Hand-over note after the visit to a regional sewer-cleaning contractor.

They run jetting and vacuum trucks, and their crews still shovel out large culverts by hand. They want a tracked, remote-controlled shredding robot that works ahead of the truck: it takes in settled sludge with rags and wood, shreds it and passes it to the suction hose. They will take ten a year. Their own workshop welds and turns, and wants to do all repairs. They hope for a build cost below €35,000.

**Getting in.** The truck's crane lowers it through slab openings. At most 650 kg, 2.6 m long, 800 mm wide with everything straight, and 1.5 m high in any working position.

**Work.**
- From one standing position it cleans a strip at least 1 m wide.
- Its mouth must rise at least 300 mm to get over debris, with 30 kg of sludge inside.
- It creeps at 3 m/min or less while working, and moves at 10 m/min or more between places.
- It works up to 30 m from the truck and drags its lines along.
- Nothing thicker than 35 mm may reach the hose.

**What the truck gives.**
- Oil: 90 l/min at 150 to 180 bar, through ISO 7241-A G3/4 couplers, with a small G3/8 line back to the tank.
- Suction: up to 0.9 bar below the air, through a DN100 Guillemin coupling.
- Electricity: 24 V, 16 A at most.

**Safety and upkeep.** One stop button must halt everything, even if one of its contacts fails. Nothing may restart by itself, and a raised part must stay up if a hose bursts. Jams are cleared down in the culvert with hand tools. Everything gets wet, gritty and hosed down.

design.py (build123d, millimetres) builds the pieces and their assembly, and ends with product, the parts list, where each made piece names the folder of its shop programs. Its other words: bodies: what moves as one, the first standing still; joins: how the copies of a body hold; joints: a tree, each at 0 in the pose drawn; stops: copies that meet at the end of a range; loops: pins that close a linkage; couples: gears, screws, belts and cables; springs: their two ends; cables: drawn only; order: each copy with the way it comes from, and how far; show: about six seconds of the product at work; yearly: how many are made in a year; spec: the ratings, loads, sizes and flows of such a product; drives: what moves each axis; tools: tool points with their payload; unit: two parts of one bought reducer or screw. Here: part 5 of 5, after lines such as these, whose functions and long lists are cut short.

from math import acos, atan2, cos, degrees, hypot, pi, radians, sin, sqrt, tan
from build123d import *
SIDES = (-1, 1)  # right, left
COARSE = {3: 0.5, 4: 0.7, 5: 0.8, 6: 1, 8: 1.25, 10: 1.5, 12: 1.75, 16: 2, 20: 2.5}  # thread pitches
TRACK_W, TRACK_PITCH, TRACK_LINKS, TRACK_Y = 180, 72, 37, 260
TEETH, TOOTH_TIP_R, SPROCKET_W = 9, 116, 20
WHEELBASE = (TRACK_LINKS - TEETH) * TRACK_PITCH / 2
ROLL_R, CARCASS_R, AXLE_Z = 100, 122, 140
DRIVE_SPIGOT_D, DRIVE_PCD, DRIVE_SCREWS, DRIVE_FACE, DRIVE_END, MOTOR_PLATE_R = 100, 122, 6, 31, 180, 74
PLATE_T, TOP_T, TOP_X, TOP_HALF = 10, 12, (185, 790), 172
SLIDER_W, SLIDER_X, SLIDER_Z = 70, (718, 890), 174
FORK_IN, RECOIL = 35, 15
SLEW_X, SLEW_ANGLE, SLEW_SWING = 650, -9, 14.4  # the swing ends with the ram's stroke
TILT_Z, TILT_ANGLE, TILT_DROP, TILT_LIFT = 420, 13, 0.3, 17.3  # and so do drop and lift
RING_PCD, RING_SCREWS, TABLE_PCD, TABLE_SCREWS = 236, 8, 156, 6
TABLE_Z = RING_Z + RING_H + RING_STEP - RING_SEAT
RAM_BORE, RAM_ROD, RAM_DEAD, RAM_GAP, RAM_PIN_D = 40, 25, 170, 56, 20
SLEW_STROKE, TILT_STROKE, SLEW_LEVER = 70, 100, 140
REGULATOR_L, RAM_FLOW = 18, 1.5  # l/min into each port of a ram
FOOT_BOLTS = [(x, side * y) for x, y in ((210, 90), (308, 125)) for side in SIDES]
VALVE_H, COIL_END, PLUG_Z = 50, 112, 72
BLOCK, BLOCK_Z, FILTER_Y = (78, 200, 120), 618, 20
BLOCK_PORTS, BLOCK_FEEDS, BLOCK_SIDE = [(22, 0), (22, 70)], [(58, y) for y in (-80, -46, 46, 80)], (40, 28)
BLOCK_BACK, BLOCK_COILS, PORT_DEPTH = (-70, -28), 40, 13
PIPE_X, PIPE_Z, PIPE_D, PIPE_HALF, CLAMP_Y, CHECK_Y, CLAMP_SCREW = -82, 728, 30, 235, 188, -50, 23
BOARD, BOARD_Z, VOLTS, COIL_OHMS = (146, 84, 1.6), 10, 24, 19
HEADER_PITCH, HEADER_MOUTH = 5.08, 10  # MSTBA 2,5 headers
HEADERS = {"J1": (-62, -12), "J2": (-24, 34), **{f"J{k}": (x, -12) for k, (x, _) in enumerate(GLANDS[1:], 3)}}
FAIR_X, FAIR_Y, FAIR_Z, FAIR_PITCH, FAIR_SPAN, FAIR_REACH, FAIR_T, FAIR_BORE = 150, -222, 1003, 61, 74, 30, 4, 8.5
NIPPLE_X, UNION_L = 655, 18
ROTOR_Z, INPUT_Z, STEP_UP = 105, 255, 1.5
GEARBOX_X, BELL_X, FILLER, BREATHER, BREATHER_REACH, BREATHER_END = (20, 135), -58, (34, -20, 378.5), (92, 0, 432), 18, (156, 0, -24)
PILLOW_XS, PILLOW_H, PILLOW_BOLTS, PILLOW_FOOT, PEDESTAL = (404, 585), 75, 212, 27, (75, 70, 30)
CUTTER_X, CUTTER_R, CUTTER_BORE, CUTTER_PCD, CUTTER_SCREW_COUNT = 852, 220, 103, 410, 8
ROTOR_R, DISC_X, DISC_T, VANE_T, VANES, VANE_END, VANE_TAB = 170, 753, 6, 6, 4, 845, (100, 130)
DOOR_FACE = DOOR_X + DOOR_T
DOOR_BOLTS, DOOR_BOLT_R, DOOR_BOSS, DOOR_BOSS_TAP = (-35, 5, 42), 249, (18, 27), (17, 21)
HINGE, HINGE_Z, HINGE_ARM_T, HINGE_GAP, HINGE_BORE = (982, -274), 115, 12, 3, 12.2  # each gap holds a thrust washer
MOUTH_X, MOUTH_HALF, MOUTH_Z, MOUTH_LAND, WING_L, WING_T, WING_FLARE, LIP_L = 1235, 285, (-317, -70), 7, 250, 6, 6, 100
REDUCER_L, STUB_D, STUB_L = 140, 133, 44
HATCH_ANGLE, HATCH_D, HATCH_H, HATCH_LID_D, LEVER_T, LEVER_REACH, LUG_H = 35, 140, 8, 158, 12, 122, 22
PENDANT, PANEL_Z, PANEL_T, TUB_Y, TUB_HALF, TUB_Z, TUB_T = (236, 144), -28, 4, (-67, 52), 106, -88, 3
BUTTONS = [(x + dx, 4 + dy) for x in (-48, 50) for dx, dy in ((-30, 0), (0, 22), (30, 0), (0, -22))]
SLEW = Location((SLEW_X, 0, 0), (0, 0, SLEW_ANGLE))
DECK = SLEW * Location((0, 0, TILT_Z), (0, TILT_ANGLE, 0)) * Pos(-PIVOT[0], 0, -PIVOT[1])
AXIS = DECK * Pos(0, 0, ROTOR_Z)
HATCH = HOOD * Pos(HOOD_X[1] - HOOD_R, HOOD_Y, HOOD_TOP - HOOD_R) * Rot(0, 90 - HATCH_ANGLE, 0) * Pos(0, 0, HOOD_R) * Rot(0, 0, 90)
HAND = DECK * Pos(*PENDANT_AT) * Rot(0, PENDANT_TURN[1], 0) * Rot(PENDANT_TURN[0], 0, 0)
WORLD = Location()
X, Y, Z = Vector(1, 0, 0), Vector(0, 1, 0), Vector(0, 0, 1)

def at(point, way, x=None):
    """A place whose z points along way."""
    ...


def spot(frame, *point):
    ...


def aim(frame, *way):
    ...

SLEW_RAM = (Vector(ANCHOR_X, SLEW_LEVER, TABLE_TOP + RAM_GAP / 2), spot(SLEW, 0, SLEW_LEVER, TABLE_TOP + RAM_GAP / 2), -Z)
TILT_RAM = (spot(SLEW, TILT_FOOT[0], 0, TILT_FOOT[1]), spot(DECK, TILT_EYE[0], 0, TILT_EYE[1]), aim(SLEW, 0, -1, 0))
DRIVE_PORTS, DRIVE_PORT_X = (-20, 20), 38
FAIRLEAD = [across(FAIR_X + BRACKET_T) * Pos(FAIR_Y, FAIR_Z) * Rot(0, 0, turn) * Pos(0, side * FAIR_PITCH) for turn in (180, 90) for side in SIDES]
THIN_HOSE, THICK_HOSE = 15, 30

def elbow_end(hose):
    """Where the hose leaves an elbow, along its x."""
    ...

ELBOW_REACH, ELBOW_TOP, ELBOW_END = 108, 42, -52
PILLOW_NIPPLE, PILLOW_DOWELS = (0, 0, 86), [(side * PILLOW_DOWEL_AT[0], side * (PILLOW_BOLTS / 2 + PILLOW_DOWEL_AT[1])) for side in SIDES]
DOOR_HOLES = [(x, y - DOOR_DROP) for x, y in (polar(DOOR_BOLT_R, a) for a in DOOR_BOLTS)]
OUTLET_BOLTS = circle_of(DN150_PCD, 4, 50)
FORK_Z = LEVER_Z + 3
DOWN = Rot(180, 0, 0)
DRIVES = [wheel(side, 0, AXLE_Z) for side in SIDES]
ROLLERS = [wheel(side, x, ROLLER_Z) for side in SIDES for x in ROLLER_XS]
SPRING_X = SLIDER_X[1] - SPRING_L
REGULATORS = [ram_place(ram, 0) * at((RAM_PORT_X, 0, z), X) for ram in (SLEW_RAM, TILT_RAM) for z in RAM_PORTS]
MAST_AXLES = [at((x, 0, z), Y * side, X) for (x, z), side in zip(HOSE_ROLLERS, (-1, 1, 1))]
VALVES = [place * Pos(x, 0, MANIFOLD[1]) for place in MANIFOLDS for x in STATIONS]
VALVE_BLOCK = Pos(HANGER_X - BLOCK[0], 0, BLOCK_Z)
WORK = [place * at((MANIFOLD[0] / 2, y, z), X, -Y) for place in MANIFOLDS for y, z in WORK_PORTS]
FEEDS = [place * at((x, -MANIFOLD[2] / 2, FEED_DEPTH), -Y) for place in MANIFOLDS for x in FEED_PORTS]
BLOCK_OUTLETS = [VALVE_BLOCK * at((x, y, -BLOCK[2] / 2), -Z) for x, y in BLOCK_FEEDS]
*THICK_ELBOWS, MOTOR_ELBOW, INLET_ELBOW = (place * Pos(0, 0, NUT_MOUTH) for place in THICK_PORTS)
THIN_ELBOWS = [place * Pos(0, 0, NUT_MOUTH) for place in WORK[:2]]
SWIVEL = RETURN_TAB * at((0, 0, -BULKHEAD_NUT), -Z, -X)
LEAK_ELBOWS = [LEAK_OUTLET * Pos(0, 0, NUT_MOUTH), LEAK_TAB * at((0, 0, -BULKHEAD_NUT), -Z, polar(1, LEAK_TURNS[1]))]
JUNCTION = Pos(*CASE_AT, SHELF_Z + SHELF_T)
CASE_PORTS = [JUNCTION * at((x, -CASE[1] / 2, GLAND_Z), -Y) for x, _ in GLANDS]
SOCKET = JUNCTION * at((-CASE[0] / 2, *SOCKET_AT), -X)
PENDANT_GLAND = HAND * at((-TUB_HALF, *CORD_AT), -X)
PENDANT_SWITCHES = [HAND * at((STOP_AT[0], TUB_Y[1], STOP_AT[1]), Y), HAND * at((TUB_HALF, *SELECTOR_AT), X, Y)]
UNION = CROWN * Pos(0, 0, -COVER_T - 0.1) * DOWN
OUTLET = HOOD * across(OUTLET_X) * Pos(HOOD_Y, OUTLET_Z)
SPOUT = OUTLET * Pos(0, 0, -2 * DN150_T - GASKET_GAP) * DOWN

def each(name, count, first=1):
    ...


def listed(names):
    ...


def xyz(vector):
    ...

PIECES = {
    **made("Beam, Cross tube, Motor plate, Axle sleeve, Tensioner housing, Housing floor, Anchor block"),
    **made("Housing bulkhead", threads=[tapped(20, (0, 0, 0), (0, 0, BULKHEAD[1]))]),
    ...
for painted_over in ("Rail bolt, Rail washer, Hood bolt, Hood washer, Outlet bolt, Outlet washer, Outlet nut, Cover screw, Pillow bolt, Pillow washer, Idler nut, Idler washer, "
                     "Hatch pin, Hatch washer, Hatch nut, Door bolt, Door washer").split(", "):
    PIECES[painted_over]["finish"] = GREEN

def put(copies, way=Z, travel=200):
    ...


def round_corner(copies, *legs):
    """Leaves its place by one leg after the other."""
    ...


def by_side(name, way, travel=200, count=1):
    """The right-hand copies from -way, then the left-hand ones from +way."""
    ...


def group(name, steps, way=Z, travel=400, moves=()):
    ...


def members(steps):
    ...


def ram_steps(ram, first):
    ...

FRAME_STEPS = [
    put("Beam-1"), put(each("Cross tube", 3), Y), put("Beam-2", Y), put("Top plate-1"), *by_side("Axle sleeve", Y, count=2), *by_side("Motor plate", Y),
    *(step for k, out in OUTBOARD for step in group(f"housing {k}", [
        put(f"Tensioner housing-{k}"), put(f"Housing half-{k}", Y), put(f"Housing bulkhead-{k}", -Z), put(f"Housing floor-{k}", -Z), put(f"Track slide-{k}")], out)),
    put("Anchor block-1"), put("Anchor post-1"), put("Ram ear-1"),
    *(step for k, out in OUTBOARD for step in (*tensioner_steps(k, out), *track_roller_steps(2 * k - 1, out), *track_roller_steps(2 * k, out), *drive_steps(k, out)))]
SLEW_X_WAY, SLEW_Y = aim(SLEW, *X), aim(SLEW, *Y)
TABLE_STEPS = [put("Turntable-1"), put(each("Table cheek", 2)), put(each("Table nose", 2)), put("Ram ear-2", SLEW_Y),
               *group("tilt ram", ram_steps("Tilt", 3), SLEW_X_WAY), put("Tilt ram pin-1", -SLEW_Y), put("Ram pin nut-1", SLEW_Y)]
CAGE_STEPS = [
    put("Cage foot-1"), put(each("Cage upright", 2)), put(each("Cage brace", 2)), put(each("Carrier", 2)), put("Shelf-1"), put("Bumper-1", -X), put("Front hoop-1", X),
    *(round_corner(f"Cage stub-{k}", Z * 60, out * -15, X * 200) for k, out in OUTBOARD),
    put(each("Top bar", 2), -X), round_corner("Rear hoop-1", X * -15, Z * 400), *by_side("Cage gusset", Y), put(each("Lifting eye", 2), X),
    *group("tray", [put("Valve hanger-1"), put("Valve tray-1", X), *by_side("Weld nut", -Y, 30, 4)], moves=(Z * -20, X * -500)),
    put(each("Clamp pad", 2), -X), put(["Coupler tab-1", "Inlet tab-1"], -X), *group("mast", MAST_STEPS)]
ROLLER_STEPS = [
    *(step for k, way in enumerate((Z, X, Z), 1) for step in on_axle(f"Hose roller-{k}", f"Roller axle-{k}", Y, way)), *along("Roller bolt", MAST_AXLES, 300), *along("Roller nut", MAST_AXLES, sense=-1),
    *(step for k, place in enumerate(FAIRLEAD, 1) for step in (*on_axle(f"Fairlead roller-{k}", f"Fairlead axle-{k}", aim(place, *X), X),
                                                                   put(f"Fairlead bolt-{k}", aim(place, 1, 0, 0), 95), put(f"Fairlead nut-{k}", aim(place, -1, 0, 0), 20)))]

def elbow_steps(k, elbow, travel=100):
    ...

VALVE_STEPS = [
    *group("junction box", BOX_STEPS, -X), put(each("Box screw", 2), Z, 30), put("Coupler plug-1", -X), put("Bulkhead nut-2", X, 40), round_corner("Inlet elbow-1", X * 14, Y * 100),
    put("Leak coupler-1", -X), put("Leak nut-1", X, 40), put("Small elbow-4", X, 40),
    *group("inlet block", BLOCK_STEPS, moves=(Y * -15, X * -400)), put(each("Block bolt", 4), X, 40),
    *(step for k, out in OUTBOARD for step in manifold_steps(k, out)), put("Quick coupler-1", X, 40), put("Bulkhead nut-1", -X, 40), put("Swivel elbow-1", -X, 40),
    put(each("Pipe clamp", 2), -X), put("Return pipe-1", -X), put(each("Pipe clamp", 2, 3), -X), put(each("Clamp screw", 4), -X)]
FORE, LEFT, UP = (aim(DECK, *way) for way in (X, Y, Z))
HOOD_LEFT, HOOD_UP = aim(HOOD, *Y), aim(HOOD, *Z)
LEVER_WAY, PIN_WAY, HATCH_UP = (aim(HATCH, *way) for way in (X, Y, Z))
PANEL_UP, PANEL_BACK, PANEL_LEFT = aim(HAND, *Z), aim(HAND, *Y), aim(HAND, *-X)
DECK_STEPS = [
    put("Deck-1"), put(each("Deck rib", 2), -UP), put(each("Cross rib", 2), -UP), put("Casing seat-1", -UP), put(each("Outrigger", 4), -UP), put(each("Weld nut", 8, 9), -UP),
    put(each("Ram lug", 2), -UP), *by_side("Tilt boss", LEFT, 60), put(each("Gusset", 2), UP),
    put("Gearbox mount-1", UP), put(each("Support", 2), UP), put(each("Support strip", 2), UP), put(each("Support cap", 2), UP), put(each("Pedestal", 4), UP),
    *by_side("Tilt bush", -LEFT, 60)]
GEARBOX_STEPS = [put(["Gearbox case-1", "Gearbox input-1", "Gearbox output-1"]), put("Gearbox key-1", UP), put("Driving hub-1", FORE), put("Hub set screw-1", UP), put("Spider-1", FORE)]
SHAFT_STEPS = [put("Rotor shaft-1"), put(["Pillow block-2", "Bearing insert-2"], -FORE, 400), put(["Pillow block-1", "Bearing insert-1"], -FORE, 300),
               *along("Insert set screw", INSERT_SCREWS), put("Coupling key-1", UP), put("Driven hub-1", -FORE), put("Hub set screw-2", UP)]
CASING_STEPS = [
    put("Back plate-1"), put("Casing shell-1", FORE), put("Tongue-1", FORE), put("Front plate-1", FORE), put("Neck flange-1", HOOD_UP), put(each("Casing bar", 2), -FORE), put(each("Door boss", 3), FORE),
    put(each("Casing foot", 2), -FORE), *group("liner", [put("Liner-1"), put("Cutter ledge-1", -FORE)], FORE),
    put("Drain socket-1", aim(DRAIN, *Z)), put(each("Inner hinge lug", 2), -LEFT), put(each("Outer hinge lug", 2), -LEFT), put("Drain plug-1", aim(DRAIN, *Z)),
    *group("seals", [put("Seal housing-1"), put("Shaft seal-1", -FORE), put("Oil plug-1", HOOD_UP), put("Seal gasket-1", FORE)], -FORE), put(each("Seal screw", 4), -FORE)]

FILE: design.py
ROTOR_STEPS = [put("Rotor hub-1"), put("Rotor disc-1", -FORE), put(each("Rotor vane", VANES), FORE), put("Rotor shim-1", -FORE)]
KNIFE_STEPS = [put(each("Shear pin", 2), FORE), put("Knife-1", FORE), put("Rotor cap-1", FORE), put(each("Cap screw", 3), FORE)]
DOOR_STEPS = [
    put("Door-1"), put("Nozzle right-1", -LEFT), put("Nozzle left-1", LEFT), put("Mouth frame-1", FORE), put(each("Wing", 2), FORE), put("Nozzle lip-1", FORE),
    put(each("Hinge arm", 2), -LEFT), put("Door handle-1", -LEFT), put("Door gasket-1", -FORE)]
LID_STEPS = [put("Hatch lid-1"), put(each("Hatch lug", 2, 5), HATCH_UP), put("Hatch gasket-1", -HATCH_UP),
             *group("hatch lever", [put("Hatch lever-1"), put("Lever fork-1", -LEVER_WAY)], HATCH_UP), put("Hatch washer-3", PIN_WAY), put("Hatch pin-3", PIN_WAY), put("Hatch nut-3", -PIN_WAY)]
SPOUT_STEPS = [put("Reducer flange-1"), put("Pipe cone-1", -FORE), put("Outlet stub-1", -FORE), put("Hose coupling-1", -FORE)]
HOOD_STEPS = [
    put("Hood flange-1"), put("Hood wrapper-1", HOOD_UP), *by_side("Hood side", HOOD_LEFT), put("Lower duct-1", -FORE), put("Upper duct-1", HOOD_UP), put("Outlet flange-1", -FORE),
    put("Hatch neck-1", HATCH_UP), put(each("Hatch lug", 4), HATCH_UP), put("Swing bolt-1", HATCH_UP), put("Hatch washer-2", PIN_WAY), put("Hatch pin-2", PIN_WAY), put("Hatch nut-2", -PIN_WAY),
    *group("hatch", LID_STEPS, HATCH_UP), put("Hatch washer-1", PIN_WAY), put("Hatch pin-1", PIN_WAY), put("Hatch nut-1", -PIN_WAY), put("Handwheel-1", HATCH_UP),
    put("Outlet gasket-1", -FORE), *group("spout", SPOUT_STEPS, -FORE),
    *(put(f"Outlet {part}-{k}", aim(OUTLET, x, y, 0), 60) for part in ("washer", "nut") for k, (x, y) in enumerate(OUTLET_BOLTS, 1)), put(each("Outlet bolt", 4), -FORE, 50)]
COVER_STEPS = [put("Bearing cover-1"), put("Cover end-1", -FORE), put("Grease nipple-3", UP), put("Grease union-1", -UP, 20)]
RAIL_STEPS = [put("Rail-1"), put("Rail bar-1", LEFT), put("Rail-2", LEFT), put(each("Rail foot", 4), -UP)]
TUB_STEPS = [put("Pendant tub-1"), put("Stop button-1", PANEL_BACK), put("Switch nut-9", -PANEL_BACK, 30), put("Rotor switch-1", -PANEL_LEFT), put("Switch nut-10", PANEL_LEFT, 30),
             put("Large gland-2", PANEL_LEFT), put("Gland nut-1", -PANEL_LEFT, 30)]
PENDANT_STEPS = [put("Pendant top-1"), put(each("Label plate", 2), PANEL_UP), put(each("Label rivet", 4), PANEL_UP),
                 put(each("Legend plate", 8), PANEL_UP), put(each("Push button", 8), PANEL_UP), put(each("Switch nut", 8), -PANEL_UP), put("Pendant gasket-1", -PANEL_UP),
                 *group("tub", TUB_STEPS, -PANEL_UP), put(each("Pendant screw", 4), PANEL_UP), {"put": ["Strap-1"], "in_place": "threaded"}]

HEAD_STEPS = [
    *group("gearbox", GEARBOX_STEPS, UP), put(each("Gearbox washer", 4), -FORE, 400), put(each("Gearbox bolt", 4), -FORE, 400), put(each("Gearbox dowel", 2), -FORE, 400),
    put(["Rotor motor-1", "Motor shaft-1"], -FORE), put(each("Motor screw", 2), -FORE, 40), *elbow_steps(5, "Motor elbow-1"), *elbow_steps(3, "Large elbow-3", 20),
    put("Small adaptor-3", -UP, 30), put("Small elbow-3", -UP, 30),
    *group("shaft", SHAFT_STEPS, FORE, 500), put(each("Pillow washer", 4), UP), put(each("Pillow bolt", 4), UP), put(each("Pillow dowel", 4), UP),
    *group("casing", CASING_STEPS, FORE), round_corner(each("Casing bolt", 4), FORE * -100, UP * 400), round_corner(each("Casing dowel", 2), FORE * -100, UP * 400),
    round_corner(each("Foot bolt", 2), FORE * -60, UP * -300), put(["Seal seat-1", "Seal head-1"], FORE, 400), round_corner("Rotor key-1", UP * 15, FORE * 300),
    *group("rotor", ROTOR_STEPS, FORE), put("Cutter ring-1", FORE), put(each("Cutter ring bolt", CUTTER_SCREW_COUNT), FORE), *KNIFE_STEPS,
    *group("door", DOOR_STEPS, FORE), put(each("Hinge washer", 4), -LEFT), put(each("Hinge bolt", 2), UP, 70), put(each("Hinge nut", 2), -UP, 30),
    *(round_corner(each(name, 3), FORE * 25, LEFT * 300) for name in ("Door washer", "Door bolt")),
    *group("bearing cover", COVER_STEPS, moves=(FORE * -66, UP * 400)), put("Coupling cover-1", UP), put(each("Cover screw", 8), UP, 20),
    *group("rails", RAIL_STEPS, UP), put("Neck gasket-1", HOOD_UP), *group("hood", HOOD_STEPS, HOOD_UP), put(each("Hood washer", 6), HOOD_UP, 25), put(each("Hood bolt", 6), HOOD_UP, 25),
    *(round_corner(each(name, 4, first), UP * 40, LEFT * side * 200) for name in ("Rail washer", "Rail bolt") for first, side in ((1, -1), (5, 1))), put(each("Rail nut", 8), -UP)]
PIN_STEPS = [put("Tilt pin-1"), put("Grease nipple-1", -LEFT), put("Grease nipple-2", LEFT)]
ORDER = [
    *FRAME_STEPS, put(["Slewing ring outer-1", "Slewing ring inner-1"]), put(each("Ring screw", RING_SCREWS)), *group("turntable", TABLE_STEPS), put(each("Table screw", TABLE_SCREWS)),
    *group("slew ram", ram_steps("Slew", 1), Y), put(each("Slew ram pin", 2)),
    {"put": each("Track", 2), "in_place": "wound"},  # endless: levered over the sprocket and the retracted idler, then tensioned by its bolt
    *group("head", DECK_STEPS + HEAD_STEPS), *group("tilt pin", PIN_STEPS, -LEFT, 700),
    put("Pin keeper-1", -SLEW_X_WAY, 700), round_corner(each("Keeper screw", 2), LEFT * -25, SLEW_X_WAY * -700),
    put("Tilt ram pin-2", LEFT, 500), put("Ram pin nut-2", -LEFT, 30),
    *group("cage", CAGE_STEPS + ROLLER_STEPS + VALVE_STEPS + [put("Head prop-1", Y), put("Prop bolt-1", Y)]),
    *(round_corner(f"Cage {part}-{k}", Z * 45, Y * -y, X * -700) for part in ("washer", "bolt") for k, (_, y) in enumerate(FOOT_BOLTS, 1)), *group("pendant", PENDANT_STEPS)]


# ---- What moves as one

ROTOR = ["Gearbox output-1", "Gearbox key-1", "Driving hub-1", "Spider-1", "Rotor shaft-1", *each("Bearing insert", 2), *each("Insert set screw", 4), *each("Hub set screw", 2),
         "Coupling key-1", "Driven hub-1", "Seal head-1", "Rotor key-1", *members(ROTOR_STEPS + KNIFE_STEPS)]
MOTOR = ["Motor shaft-1", "Gearbox input-1"]
SERVICE = {"door": members(DOOR_STEPS), **{f"door bolt {k}": [f"Door bolt-{k}", f"Door washer-{k}"] for k, _ in enumerate(DOOR_BOLTS, 1)},
           "hatch": members(LID_STEPS), "swing bolt": ["Swing bolt-1"], "handwheel": ["Handwheel-1"]}
HANDS = [(1, "right", -1), (2, "left", 1)]
BODIES = {
    "frame": ["Beam-1"],  # the tracks belong to it, though they run round with their sprockets
    **{f"{hand} sprocket": [f"Drive hub-{k}", f"Sprocket-{k}", *each("Sprocket screw", TEETH, 1 + TEETH * (k - 1))] for k, hand, _ in HANDS},
    **{f"{hand} fork": [f"Fork slider-{k}", f"Fork bridge-{k}", f"Spring guide-{k}", f"Idler axle-{k}", f"Idler spacer-{k}", *each("Bearing inner", 2, 7 + 2 * k),
                        *(copy for name in ("Fork cheek", "Fork spacer", "Idler washer", "Idler nut") for copy in each(name, 2, 2 * k - 1))] for k, hand, _ in HANDS},
    **{f"{hand} idler": [f"Idler-{k}", f"Circlip-{4 + k}", *each("Bearing outer", 2, 7 + 2 * k), *each("Wheel seal", 2, 3 + 2 * k)] for k, hand, _ in HANDS},
    **{f"track roller {k}": [f"Track roller-{k}", f"Circlip-{k}", f"Wheel seal-{k}", f"Nose plug-{k}", *each("Bearing outer", 2, 2 * k - 1)] for k in range(1, 5)},
    **{f"hose roller {k}": [f"Hose roller-{k}"] for k in range(1, 4)},
    **{f"fairlead roller {k}": [f"Fairlead roller-{k}"] for k in range(1, 5)},
    "turntable": ["Slewing ring inner-1", "Turntable-1", "Ram ear-2", "Slew ram pin-2", "Tilt ram pin-1", "Ram pin nut-1", *each("Table screw", TABLE_SCREWS),
                  *members(PIN_STEPS), "Pin keeper-1", *(copy for name in ("Table cheek", "Table nose", "Keeper screw") for copy in each(name, 2))],
    "head": [copy for copy in (*members(DECK_STEPS + HEAD_STEPS), "Tilt ram pin-2", "Ram pin nut-2") if copy not in sum(SERVICE.values(), ROTOR + MOTOR)],
    **SERVICE,
    "pendant": members(PENDANT_STEPS),
    "rotor": ROTOR,
    "motor shaft": MOTOR,
    "slew barrel": ["Slew barrel-1", *each("Flow regulator", 2)], "slew rod": ["Slew rod-1"],
    "tilt barrel": ["Tilt barrel-1", *each("Flow regulator", 2, 3)], "tilt rod": ["Tilt rod-1"],
}


# ---- Joins: all welds are MAG fillets or butts

def joined(kind, copies, others):
    """Each of copies to each of others."""
    return [[a, b, kind] for a in listed(copies) for b in listed(others)]


def weld(copies, others):
    return joined("weld", copies, others)


def weld_each(name, other, count=2, per=1):
    """The copies of name, per at a time, to the copy of other that has their turn."""
    return [join for k in range(1, count + 1) for join in weld(each(name, per, 1 + per * (k - 1)), f"{other}-{k}")]


JOINS = [
    *weld(each("Cross tube", 3), each("Beam", 2)), *weld("Top plate-1", each("Beam", 2)), *weld_each("Motor plate", "Beam"), *weld_each("Axle sleeve", "Beam", per=2),
    *weld("Housing half-1", "Beam-1"), *weld("Tensioner housing-2", "Beam-2"), *weld_each("Housing half", "Tensioner housing"),
    *(join for name in ("Housing floor", "Housing bulkhead", "Track slide") for half in ("Tensioner housing", "Housing half") for join in weld_each(name, half)),
    *weld("Anchor block-1", ["Top plate-1", "Anchor post-1"]), *weld("Ram ear-1", "Anchor post-1"),
    *weld_each("Fork slider", "Fork bridge"), *weld_each("Fork cheek", "Fork bridge", per=2), *weld_each("Spring guide", "Fork bridge"),
    *weld("Turntable-1", each("Table cheek", 2) + each("Table nose", 2)), *weld("Ram ear-2", "Table cheek-2"),
    *weld("Cage foot-1", each("Cage upright", 2) + each("Cage brace", 2)), *weld_each("Carrier", "Cage brace"), *weld_each("Carrier", "Cage upright"), *weld_each("Cage stub", "Cage upright"),
    *weld("Bumper-1", [*each("Carrier", 2), "Front hoop-1", "Rear hoop-1"]), *weld_each("Cage gusset", "Top bar"),
    *weld("Front hoop-1", [*each("Cage stub", 2), *each("Top bar", 2), *each("Cage gusset", 2), *each("Lifting eye", 2), "Mast beam-1"]),
    *weld("Rear hoop-1", [*each("Top bar", 2), *each("Clamp pad", 2), "Coupler tab-1", "Inlet tab-1"]), *weld("Valve hanger-1", [*each("Top bar", 2), "Valve tray-1"]), *weld("Shelf-1", "Carrier-2"),
    *weld("Mast beam-1", each("Mast cheek", 2)), *weld_each("Mast web", "Mast cheek"), *weld_each("Mast post", "Mast web"), *weld("Fairlead plate-1", ["Mast post-1", *each("Fairlead yoke", 4)]),
    *weld("Deck-1", [copy for name in ("Deck rib", "Ram lug", "Gusset", "Support", "Support strip") for copy in each(name, 2)] + each("Pedestal", 4)),
    *weld(each("Cross rib", 2), ["Deck-1", *each("Deck rib", 2)]), *weld("Cross rib-1", each("Ram lug", 2)), *weld_each("Outrigger", "Deck rib", per=2),
    *weld("Deck-1", each("Outrigger", 4) + each("Weld nut", 8, 9)), *weld("Valve tray-1", each("Weld nut", 8)), *weld_each("Tilt boss", "Deck rib"), *weld("Gearbox mount-1", each("Gusset", 2)),
    *weld_each("Support strip", "Support"), *weld_each("Support cap", "Support"), *weld("Casing seat-1", each("Deck rib", 2)), *weld_each("Rail foot", "Rail", per=2), *weld("Rail bar-1", each("Rail", 2)),
    *weld("Cover end-1", "Bearing cover-1"), *weld(each("Rotor vane", VANES), ["Rotor hub-1", "Rotor disc-1"]), *weld("Rotor disc-1", "Rotor hub-1"),
    *weld("Casing shell-1", ["Back plate-1", "Front plate-1", "Tongue-1", "Neck flange-1", "Drain socket-1"]),
    *weld("Front plate-1", each("Inner hinge lug", 2) + each("Outer hinge lug", 2) + each("Door boss", 3)), *weld("Casing shell-1", each("Inner hinge lug", 2)),
    *weld(["Neck flange-1", "Tongue-1"], ["Back plate-1", "Front plate-1"]), *weld("Tongue-1", "Neck flange-1"), *weld("Back plate-1", each("Casing bar", 2) + each("Casing foot", 2)), *weld("Liner-1", ["Front plate-1", "Cutter ledge-1"]),
    *weld("Door-1", ["Nozzle right-1", "Nozzle left-1", *each("Hinge arm", 2), "Door handle-1"]), *weld("Nozzle right-1", "Nozzle left-1"),
    *weld("Mouth frame-1", ["Nozzle right-1", "Nozzle left-1", *each("Wing", 2), "Nozzle lip-1"]), *weld("Nozzle lip-1", each("Wing", 2)),
    *weld(each("Hood side", 2), ["Hood flange-1", "Hood wrapper-1", "Upper duct-1", "Lower duct-1"]), *weld("Hood flange-1", ["Hood wrapper-1", "Lower duct-1"]),
    *weld("Upper duct-1", ["Hood wrapper-1", "Lower duct-1", "Outlet flange-1"]), *weld("Lower duct-1", "Outlet flange-1"), *weld("Pipe cone-1", ["Reducer flange-1", "Outlet stub-1"]),
    *weld("Hood wrapper-1", ["Hatch neck-1", *each("Hatch lug", 4)]), *weld("Hatch lid-1", each("Hatch lug", 2, 5)), *weld("Hatch lever-1", "Lever fork-1"),
    *([f"Tilt bush-{k}", f"Tilt boss-{k}", "press"] for k in (1, 2)), *joined("press", "Seal housing-1", ["Shaft seal-1", "Seal seat-1"]), ["Seal head-1", "Rotor shaft-1", "press"],
    *([f"Wheel seal-{k}", f"Track roller-{k}", "press"] for k in range(1, 5)), *([f"Wheel seal-{k}", f"Idler-{(k - 3) // 2}", "press"] for k in range(5, 9)),
    *joined("press", each("Gearbox dowel", 2), "Gearbox mount-1"), *([f"Casing dowel-{k}", f"Casing bar-{k}", "press"] for k in (1, 2)),
    *([f"Pillow dowel-{k}", f"Pedestal-{k}", "press"] for k in range(1, 5)),
    *([f"Bearing outer-{k}", f"Idler-{(k - 7) // 2}", "press"] for k in range(9, 13)), *([f"Bearing outer-{k}", f"Track roller-{(k + 1) // 2}", "press"] for k in range(1, 9)),
    ["Hatch gasket-1", "Hatch lid-1", "glue"], ["Door gasket-1", "Door-1", "glue"], ["Pendant gasket-1", "Pendant top-1", "glue"],
    ["Strap-1", "Pendant top-1", "sew"],  # its end goes through the slot and round the rim, and is sewn to itself
]


# ---- Joints and drives

def hinge(name, on, place, way=None, moves=None, **more):
    point, way = (place.position, aim(place, *Z)) if way is None else (place, way)
    return {"name": name, "type": "hinge", "on": on, "moves": moves or name, "at": xyz(point), "axis": [round(v, 6) for v in way], **more}


def slide(name, on, moves, point, way, travel, **more):
    return {"name": name, "type": "slide", "on": on, "moves": moves, "at": xyz(point), "axis": [round(v, 6) for v in way.normalized()], "range": travel, **more}


def ram_joints(name, on, ram, stroke):
    foot, eye, axis = ram
    out = (eye - foot).length - RAM_DEAD - stroke
    return [hinge(f"{name} barrel", on, foot, axis, range=[-20, 20]), slide(f"{name} stroke", f"{name} barrel", f"{name} rod", eye, eye - foot, [round(-out, 2), round(stroke - out, 2)])]


BAR, ROTOR_CC, TRAVEL_CC, EFFICIENCY = 150, 51, 200, 0.85
RAM_PULL = BAR / 10 * pi / 4 * (RAM_BORE ** 2 - RAM_ROD ** 2)  # newtons, on the rod side
TILT_LEVER = (TILT_RAM[0] - spot(SLEW, 0, 0, TILT_Z)).cross((TILT_RAM[1] - TILT_RAM[0]).normalized()).length


def motor_torque(cc, bar):
    return round(cc * bar / (20 * pi) * EFFICIENCY)


UNSCREWED, LOOSENED, WHEEL_OFF = 14 * 360, 4 * 360, 17 * 360
BOLT_SWING, HATCH_SWING, DOOR_SWING = 124.5, 137.5, 166.4
JOINTS = [
    *(hinge(f"{hand} track", "frame", (0, side * TRACK_Y, AXLE_Z), Y, f"{hand} sprocket") for _, hand, side in HANDS),
    *(slide(f"{hand} recoil", "frame", f"{hand} fork", (SLIDER_X[1], side * TRACK_Y, SLIDER_Z), X, [-RECOIL, 0]) for _, hand, side in HANDS),
    *(hinge(f"{hand} idler", f"{hand} fork", (WHEELBASE, side * TRACK_Y, AXLE_Z), Y) for _, hand, side in HANDS),
    *(hinge(f"track roller {k}", "frame", place.position, Y) for k, place in enumerate(ROLLERS, 1)),
    *(hinge(f"hose roller {k}", "frame", place) for k, place in enumerate(MAST_AXLES, 1)),
    *(hinge(f"fairlead roller {k}", "frame", place * at((0, 0, FAIR_REACH), X)) for k, place in enumerate(FAIRLEAD, 1)),
    hinge("slew", "frame", (SLEW_X, 0, TABLE_Z), Z, "turntable", range=[round(side * SLEW_SWING - SLEW_ANGLE, 1) for side in SIDES]),
    hinge("tilt", "turntable", spot(SLEW, 0, 0, TILT_Z), -SLEW_Y, "head", range=[-TILT_DROP, TILT_LIFT], holds_by=["Tilt barrel-1", "Tilt rod-1"]),  # by oil behind its counterbalance valves
    hinge("rotor", "head", spot(AXIS, PILLOW_XS[1], 0, 0), FORE),
    hinge("motor shaft", "head", spot(DECK, BELL_X, 0, INPUT_Z), FORE),
    # Opened by hand to clear a blockage or change the knife and its pins
    *(hinge(f"door bolt {k}", "head", spot(AXIS, DOOR_FACE, y, z), FORE, type="screw", pitch=COARSE[10], range=[0, UNSCREWED], comes_out=True) for k, (y, z) in enumerate(DOOR_HOLES, 1)),
    hinge("door", "head", spot(AXIS, *HINGE, 0), -UP, range=[0, DOOR_SWING], holds_by="hand", after={"tilt": TILT_LIFT, **{f"door bolt {k + 1}": UNSCREWED for k in range(len(DOOR_BOLTS))}}),
    hinge("swing bolt", "head", spot(HATCH, -LEVER_REACH, 0, LUG_H), -PIN_WAY, range=[0, BOLT_SWING], holds_by="hand", after={"handwheel": LOOSENED}),
    hinge("handwheel", "swing bolt", spot(HATCH, -LEVER_REACH, 0, FORK_Z + PLATE_T), HATCH_UP, type="screw", pitch=COARSE[10], range=[0, WHEEL_OFF], comes_out=True),
    hinge("hatch", "head", spot(HATCH, LEVER_REACH, 0, LUG_H), PIN_WAY, range=[0, HATCH_SWING], holds_by="hand", after={"handwheel": LOOSENED, "swing bolt": BOLT_SWING}),
    slide("pendant", "head", "pendant", HAND.position, Z, [0, 200], loose=True),  # it only lies on the gearbox; at work the operator carries it on its strap
    *ram_joints("slew", "frame", SLEW_RAM, SLEW_STROKE), *ram_joints("tilt", "turntable", TILT_RAM, TILT_STROKE),
]
DRIVE_LIST = [
    *({"joint": f"{hand} track", "by": [f"Drive case-{k}", f"Drive hub-{k}"], "rated": motor_torque(TRAVEL_CC, BAR), "peak": motor_torque(TRAVEL_CC, 210), "speed": 110, "brake": True}
      for k, hand, _ in HANDS),
    # A ram has no brake: its counterbalance valves hold it. Its torque is that of the rod side, at the lever as drawn
    *({"joint": joint, "by": [f"{ram} barrel-1", f"{ram} rod-1"], "rated": round(RAM_PULL * lever / 1000 * EFFICIENCY, -1), "peak": round(RAM_PULL * lever / 1000, -1), "speed": speed, "brake": True}
      for joint, ram, lever, speed in (("slew", "Slew", SLEW_LEVER, 10), ("tilt", "Tilt", TILT_LEVER, 5))),
    {"joint": "rotor", "by": ["Rotor motor-1", "Motor shaft-1"], "rated": motor_torque(ROTOR_CC / STEP_UP, 180), "peak": motor_torque(ROTOR_CC / STEP_UP, 210), "speed": 2000 * 6},
]


# ---- Hoses and cables

def leaving(place, *point, way=Z, body="frame"):
    return [body, xyz(spot(place, *point)), xyz(aim(place, *way))]


def entering(place, *point, way=Z, body="frame"):
    return leaving(place, *point, way=-Vector(way), body=body)


def line(d, *through):
    """A hose or cable; a name stands for the points of that way, which hang from the frame or from the body named with it."""
    points = []
    for part in through:
        way, body = (part, "frame") if isinstance(part, str) else part if isinstance(part, tuple) else (None, None)
        points += [[body, list(point)] for point in WAYS[way]] if way else [part]
    return {"d": d, "finish": "black rubber", "through": points}


WAYS = {
    "rotor feed": [(240, -25, 507), (385, 75, 565)],
    "rotor return": [(461, -128, 692), (413, -195, 620), (335, -262, 560), (240, -289, 545), (140, -285, 537), (40, -258, 552), (-30, -208, 580)],
    "leak line on the head": [(479, 254, 634)],
    "leak line": [(327, 164, 484), (182, 89, 488), (64, 139, 484)],
    "tank line": [(-125, -32, 473), (-143, -159, 445), (-122, -235, 486)],
    "return line": [(-86, 170, 464), (-88, -30, 452)],
    "feed 1": [(90, -99, 444), (150, -129, 454)],
    "feed 2": [(147, -90, 421)],
    "feed 3": [(124, 35, 421), (252, 91, 436)],
    "feed 4": [(94, 98, 422), (203, 101, 419)],
    "slew 1": [(330, -120, 440), (425, -20, 310)],
    "slew 2": [(360, -140, 430), (455, -30, 310)],
    "tilt 1": [(416, -119, 599), (341, -46, 474), (380, 32, 380)],
    "tilt 2": [(433, -99, 604), (352, -50, 436), (435, -10, 360)],
    "tilt 1 on the table": [(609, 24, 329)],
    "tilt 2 on the table": [(610, -4, 362), (790, -22, 352)],
    "travel 1": [(41, 104, 487), (133, -4, 376), (189, -32, 245)],
    "travel 2": [(47, 137, 511), (143, 80, 409), (146, 73, 240)],
    "travel 3": [(65, 170, 667), (64, 249, 658), (80, 271, 587), (116, 148, 485), (131, 46, 401), (132, 79, 284)],
    "travel 4": [(74, 176, 624), (70, 174, 558), (245, 122, 443), (270, 75, 375), (192, 59, 237)],
    "supply": [xyz(spot(JUNCTION, *point)) for point in ((-55, -42, 28), (-40, -25, 47), (-46, 16, 45))],
    "lead 1": [(105, -2, 451), (150, -200, 492)],
    "lead 2": [(208, -70, 451), (157, -211, 506), (197, -242, 504)],
    "lead 3": [(164, 130, 468), (235, 210, 452), (298, 244, 494)],
    "lead 4": [(173, 136, 478), (191, 192, 504), (203, 239, 502)],
    "lead 5": [(168, 121, 476), (119, 199, 541), (70, 222, 615), (45, 208, 644)],
    "pendant cable": [
        (40, 111, 469), (-10, 116, 531), (-16, 119, 650), (-54, 136, 746), (-86, 145, 807), (-76, 153, 878), (-13, 188, 934), (18, 151, 1000),
        (68, 103, 1086), (123, 87, 1157), (173, 134, 1188), (170, 192, 1130), (152, 187, 999), (91, 183, 926), (31, 166, 985), (70, 148, 1075),
        (119, 85, 1136), (169, 125, 1171), (181, 181, 1120), (171, 193, 1001), (113, 181, 924), (58, 144, 985), (81, 132, 1060), (127, 83, 1126),
        (165, 124, 1158), (168, 185, 1113), (176, 184, 1015), (120, 184, 933), (74, 121, 972), (93, 102, 1075), (116, 28, 1091), (105, -99, 1060),
        (102, -160, 990), (113, -170, 926), (164, -170, 870), (236, -170, 839), (300, -160, 844), (372, -120, 884), (425, -78, 936), (454, -42, 957),
        (490, 3, 933),
    ],
}
THICK_END, THIN_END, FERRULE, PIPE_END = elbow_end(THICK_HOSE), elbow_end(THIN_HOSE), (0, 0, 56), PIPE_HALF + 28
MOTOR_PORTS = [place * at((DRIVE_PORT_X, y, 20 - DRIVE_END), X) for place in DRIVES for y in DRIVE_PORTS]

# Oil: 90 l/min at 150 to 180 bar from the truck, in at the plug that points to the rear and back from the coupler in the cage's side.
# The block's divider gives each manifold 7.5 l/min and the rotor motor 75. The near manifold works the two rams, the far one the two travel motors.
# The speed regulator passes 1.5 to 7.5 l/min on to the travel motors, for 2.5 to 12 m/min, and the rest to the return.
# The regulators in the rams' ports set their speeds: slew 8 deg/s out and 13 in, tilt 3.5 up and 6 down.
# The rotor reverses to free a jam. With its valve centred both its lines are shut, and the motor's relief valves brake it within half a second.
# Its leak oil goes back to the truck's tank by a line of its own, from the small plug, so that its shaft seal is spared the return's pressure.
# The truck's oil, suction and supply lines are left out.
HOSES = [
    line(THICK_HOSE, leaving(THICK_ELBOWS[0], *THICK_END, way=X), "rotor feed", entering(THICK_ELBOWS[2], *THICK_END, way=X, body="head")),
    line(THICK_HOSE, leaving(MOTOR_ELBOW, 0, -ELBOW_REACH, ELBOW_END, way=-Z, body="head"), "rotor return", entering(THICK_ELBOWS[3], *THICK_END, way=X)),
    line(THICK_HOSE, leaving(THICK_ELBOWS[1], *THICK_END, way=X), "tank line", entering(WORLD, PIPE_X, -PIPE_END, PIPE_Z - 130, way=-Z)),
    line(THICK_HOSE, leaving(WORLD, PIPE_X, PIPE_END, PIPE_Z - 130, way=-Z), "return line", entering(SWIVEL, *THICK_END, way=X)),
    *(line(THIN_HOSE, leaving(a, *FERRULE), f"feed {k}", entering(b, *FERRULE)) for k, (a, b) in enumerate(zip(BLOCK_OUTLETS, FEEDS), 1)),
    *(line(THIN_HOSE, leaving(a, *THIN_END, way=X), f"slew {k}", entering(b, 0, 0, REGULATOR_L, body="slew barrel")) for k, (a, b) in enumerate(zip(THIN_ELBOWS, REGULATORS), 1)),
    *(line(THIN_HOSE, leaving(a, *FERRULE), f"tilt {k}", (f"tilt {k} on the table", "turntable"), entering(b, 0, 0, REGULATOR_L, body="tilt barrel"))
      for k, (a, b) in enumerate(zip(WORK[2:], REGULATORS[2:]), 1)),
    *(line(THIN_HOSE, leaving(a, *FERRULE), f"travel {k}", entering(b, 0, 0, 0)) for k, (a, b) in enumerate(zip(WORK[4:], MOTOR_PORTS), 1)),
    line(THIN_HOSE, leaving(LEAK_ELBOWS[0], *THIN_END, way=X, body="head"), ("leak line on the head", "head"), "leak line",
         entering(LEAK_ELBOWS[1], *THIN_END, way=X)),  # the case drain
    line(4, leaving(UNION, 0, 0, UNION_L, body="head"), entering(AXIS * Pos(PILLOW_XS[1], 0, 0), *PILLOW_NIPPLE, body="head")),
    line(8, leaving(DECK * Pos(BREATHER), BREATHER_REACH, 0, 0, way=X, body="head"), leaving(DECK * Pos(BREATHER), *BREATHER_END, way=(1, 0, -0.35), body="head")),  # the gearbox's vent, open at its end
]

LEAD, PENDANT_CABLE, LOOM = 6, 10, 3.5
PLUGS = [JUNCTION * at((x, y - HEADER_MOUTH, BOARD_Z + 6.5), -Y) for x, y in HEADERS.values()]
COILS = [*(place * at((0, -PLUG_Z - 24, 66), -Y) for place in VALVES), VALVE_BLOCK * at((BLOCK_SIDE[0], BLOCK[1] / 2 + 2 * BLOCK_COILS, BLOCK_SIDE[1]), Y)]
TERMINALS = [*(HAND * at((*BUTTONS[k], PANEL_Z - 16), -Z) for k in (1, 0, 3, 2, 4, 5, 6, 7)), *(place * Pos(0, 0, -17) * DOWN for place in reversed(PENDANT_SWITCHES))]


def through_gland(place, d):
    return [leaving(place, 0, 0, z) for z in (-8, d + 15)]


def loom(a, b):
    """The cores from one switch of the pendant to the next."""
    ways = aim(a, *Z), aim(b, *Z)
    bight = (a.position + b.position) / 2 + (ways[0] + ways[1]) * (a.position - b.position).length / (4 if ways[0].dot(ways[1]) > 0.5 else 5)
    return line(LOOM, leaving(a, 0, 0, 0, body="pendant"), ["pendant", xyz(bight)], entering(b, 0, 0, 0, body="pendant"))


# Supply: one rail, 24 V from the truck at the supply socket, to J1 and the 10 A fuse of the relay board; 6.3 A at most, with five coils of 1.25 A on.
# The 14 x 0.75 mm2 pendant cable (J2) takes the fused rail to the stop button. Its first contact itself carries the current of the eight buttons and the rotor switch.
# Its second contact, in series behind the first, feeds the force-guided stop relay, which closes the return of all coils: either channel alone stops the robot.
# The relay picks up through the rotor switch's contact for off and then holds itself, so after a stop the rotor can't start again by itself.
# With the stop button pressed every coil is dead, the valves centre and the inlet block unloads; the rotor is braked, counterbalance valves hold the rams, spring brakes the tracks.
# Leads of 3 x 0.75 mm2: J3 slew valve, J4 tilt valve, J5 right track valve, J6 left track valve, J7 rotor valve. There are no encoders or sensors.
# Each lead ends in a keyed MSTB screw plug on its header; the plugs are left out, and the pendant's cores are drawn as one loom
CABLES = [
    *HOSES,
    line(LEAD, leaving(PLUGS[0], 0, 0, 0), "supply", entering(SOCKET, 0, 0, -12, way=-Z)),
    *(line(LEAD, leaving(plug, 0, 0, 0), *through_gland(gland, LEAD), f"lead {k}", entering(coil, 0, 0, 0)) for k, (plug, gland, coil) in enumerate(zip(PLUGS[2:], CASE_PORTS[1:], COILS), 1)),
    *(line(LEAD, *(leaving(place, 0, side * (PLUG_Z - 30), 66, way=Y) for side in SIDES)) for place in VALVES),
    line(PENDANT_CABLE, leaving(PLUGS[1], 0, 0, 0), *through_gland(CASE_PORTS[0], PENDANT_CABLE), "pendant cable", *(entering(PENDANT_GLAND, 0, 0, z, body="pendant") for z in (26, -10))),
    line(LOOM, entering(PENDANT_GLAND, 0, 0, -10, body="pendant"), entering(TERMINALS[0], 0, 0, 0, body="pendant")),
    *(loom(a, b) for a, b in zip(TERMINALS, TERMINALS[1:])),
]

product = {
    "name": "Tracked remote-controlled sewer shredding robot",
    "yearly": 10,
    "pieces": PIECES,
    "bodies": BODIES,
    "joins": JOINS,
    "joints": JOINTS,
    "loops": [{"between": [f"{name} rod", body], "at": xyz(ram[1]), "axis": [round(v, 6) for v in ram[2]]} for name, body, ram in (("slew", "turntable", SLEW_RAM), ("tilt", "head", TILT_RAM))],
    "stops": [stop for k, hand, _ in HANDS for stop in ({"joint": f"{hand} recoil", "at": -RECOIL, "between": [f"Spring seat-{k}", f"Spring guide-{k}"]},
                                                        {"joint": f"{hand} recoil", "at": 0, "between": [f"Spring screw-{k}", f"Spring guide-{k}"]})],
    "couples": [*({"follows": f"{hand} idler", "drive": f"{hand} track", "between": [f"Idler-{k}", f"Sprocket-{k}"], "belt": f"Track-{k}"} for k, hand, _ in HANDS),
                *({"follows": f"track roller {n}", "drive": f"{hand} track", "between": [f"Track roller-{n}", f"Sprocket-{k}"], "belt": f"Track-{k}"} for k, hand, _ in HANDS for n in (2 * k - 1, 2 * k)),
                {"follows": "motor shaft", "drive": "rotor", "ratio": -1 / STEP_UP, "between": ["Gearbox input-1", "Gearbox output-1"], "unit": True}],
    "springs": [{"copy": f"Recoil spring-{k}", "from": ["frame", [SPRING_X, side * TRACK_Y, SLIDER_Z]], "to": [f"{hand} fork", [SLIDER_X[1], side * TRACK_Y, SLIDER_Z]]} for k, hand, side in HANDS],
    "drives": DRIVE_LIST,
    "tools": [{"on": "Mouth frame-1", "at": xyz(spot(AXIS, MOUTH_X, 0, sum(MOUTH_Z) / 2)), "payload_kg": 30}],  # the sludge in nozzle and drum, taken at the mouth
    "cables": CABLES,
    "order": ORDER,
    "show": [
        {"move": {"tilt": TILT_LIFT}, "seconds": 1},
        {"move": {"right track": 240, "left track": 240, "slew": -SLEW_ANGLE}, "seconds": 1.5},
        {"move": {"tilt": 0, "rotor": 720}, "seconds": 1},
        {"move": {"slew": SLEW_SWING - SLEW_ANGLE, "rotor": 1800, "right track": 300, "left track": 300}, "seconds": 1.2},
        {"move": {"slew": -SLEW_SWING - SLEW_ANGLE, "rotor": 3240, "right track": 360, "left track": 360}, "seconds": 1.6},
    ],
    "spec": {"size": [2100, None, 1300], "grams": 500000, "volts": VOLTS,
             # It is hoisted on four legs, by the cage's eyes and the deck's; the cage's two alone bear it too, hanging nose down
             "loads": [{"on": copy, "newtons": 2800, "way": [-0.83, 0, 0.56]} for copy in each("Lifting eye", 2)],
             # Sludge, sucked through by the truck at up to 0.9 bar below the air
             "flows": [{"of": "water", "bar": 0.9, "in": xyz(spot(AXIS, MOUTH_X - 20, 0, sum(MOUTH_Z) / 2)), "out": xyz(spot(SPOUT, 0, 0, REDUCER_L + STUB_L + 50)), "bore": 100}]},
}
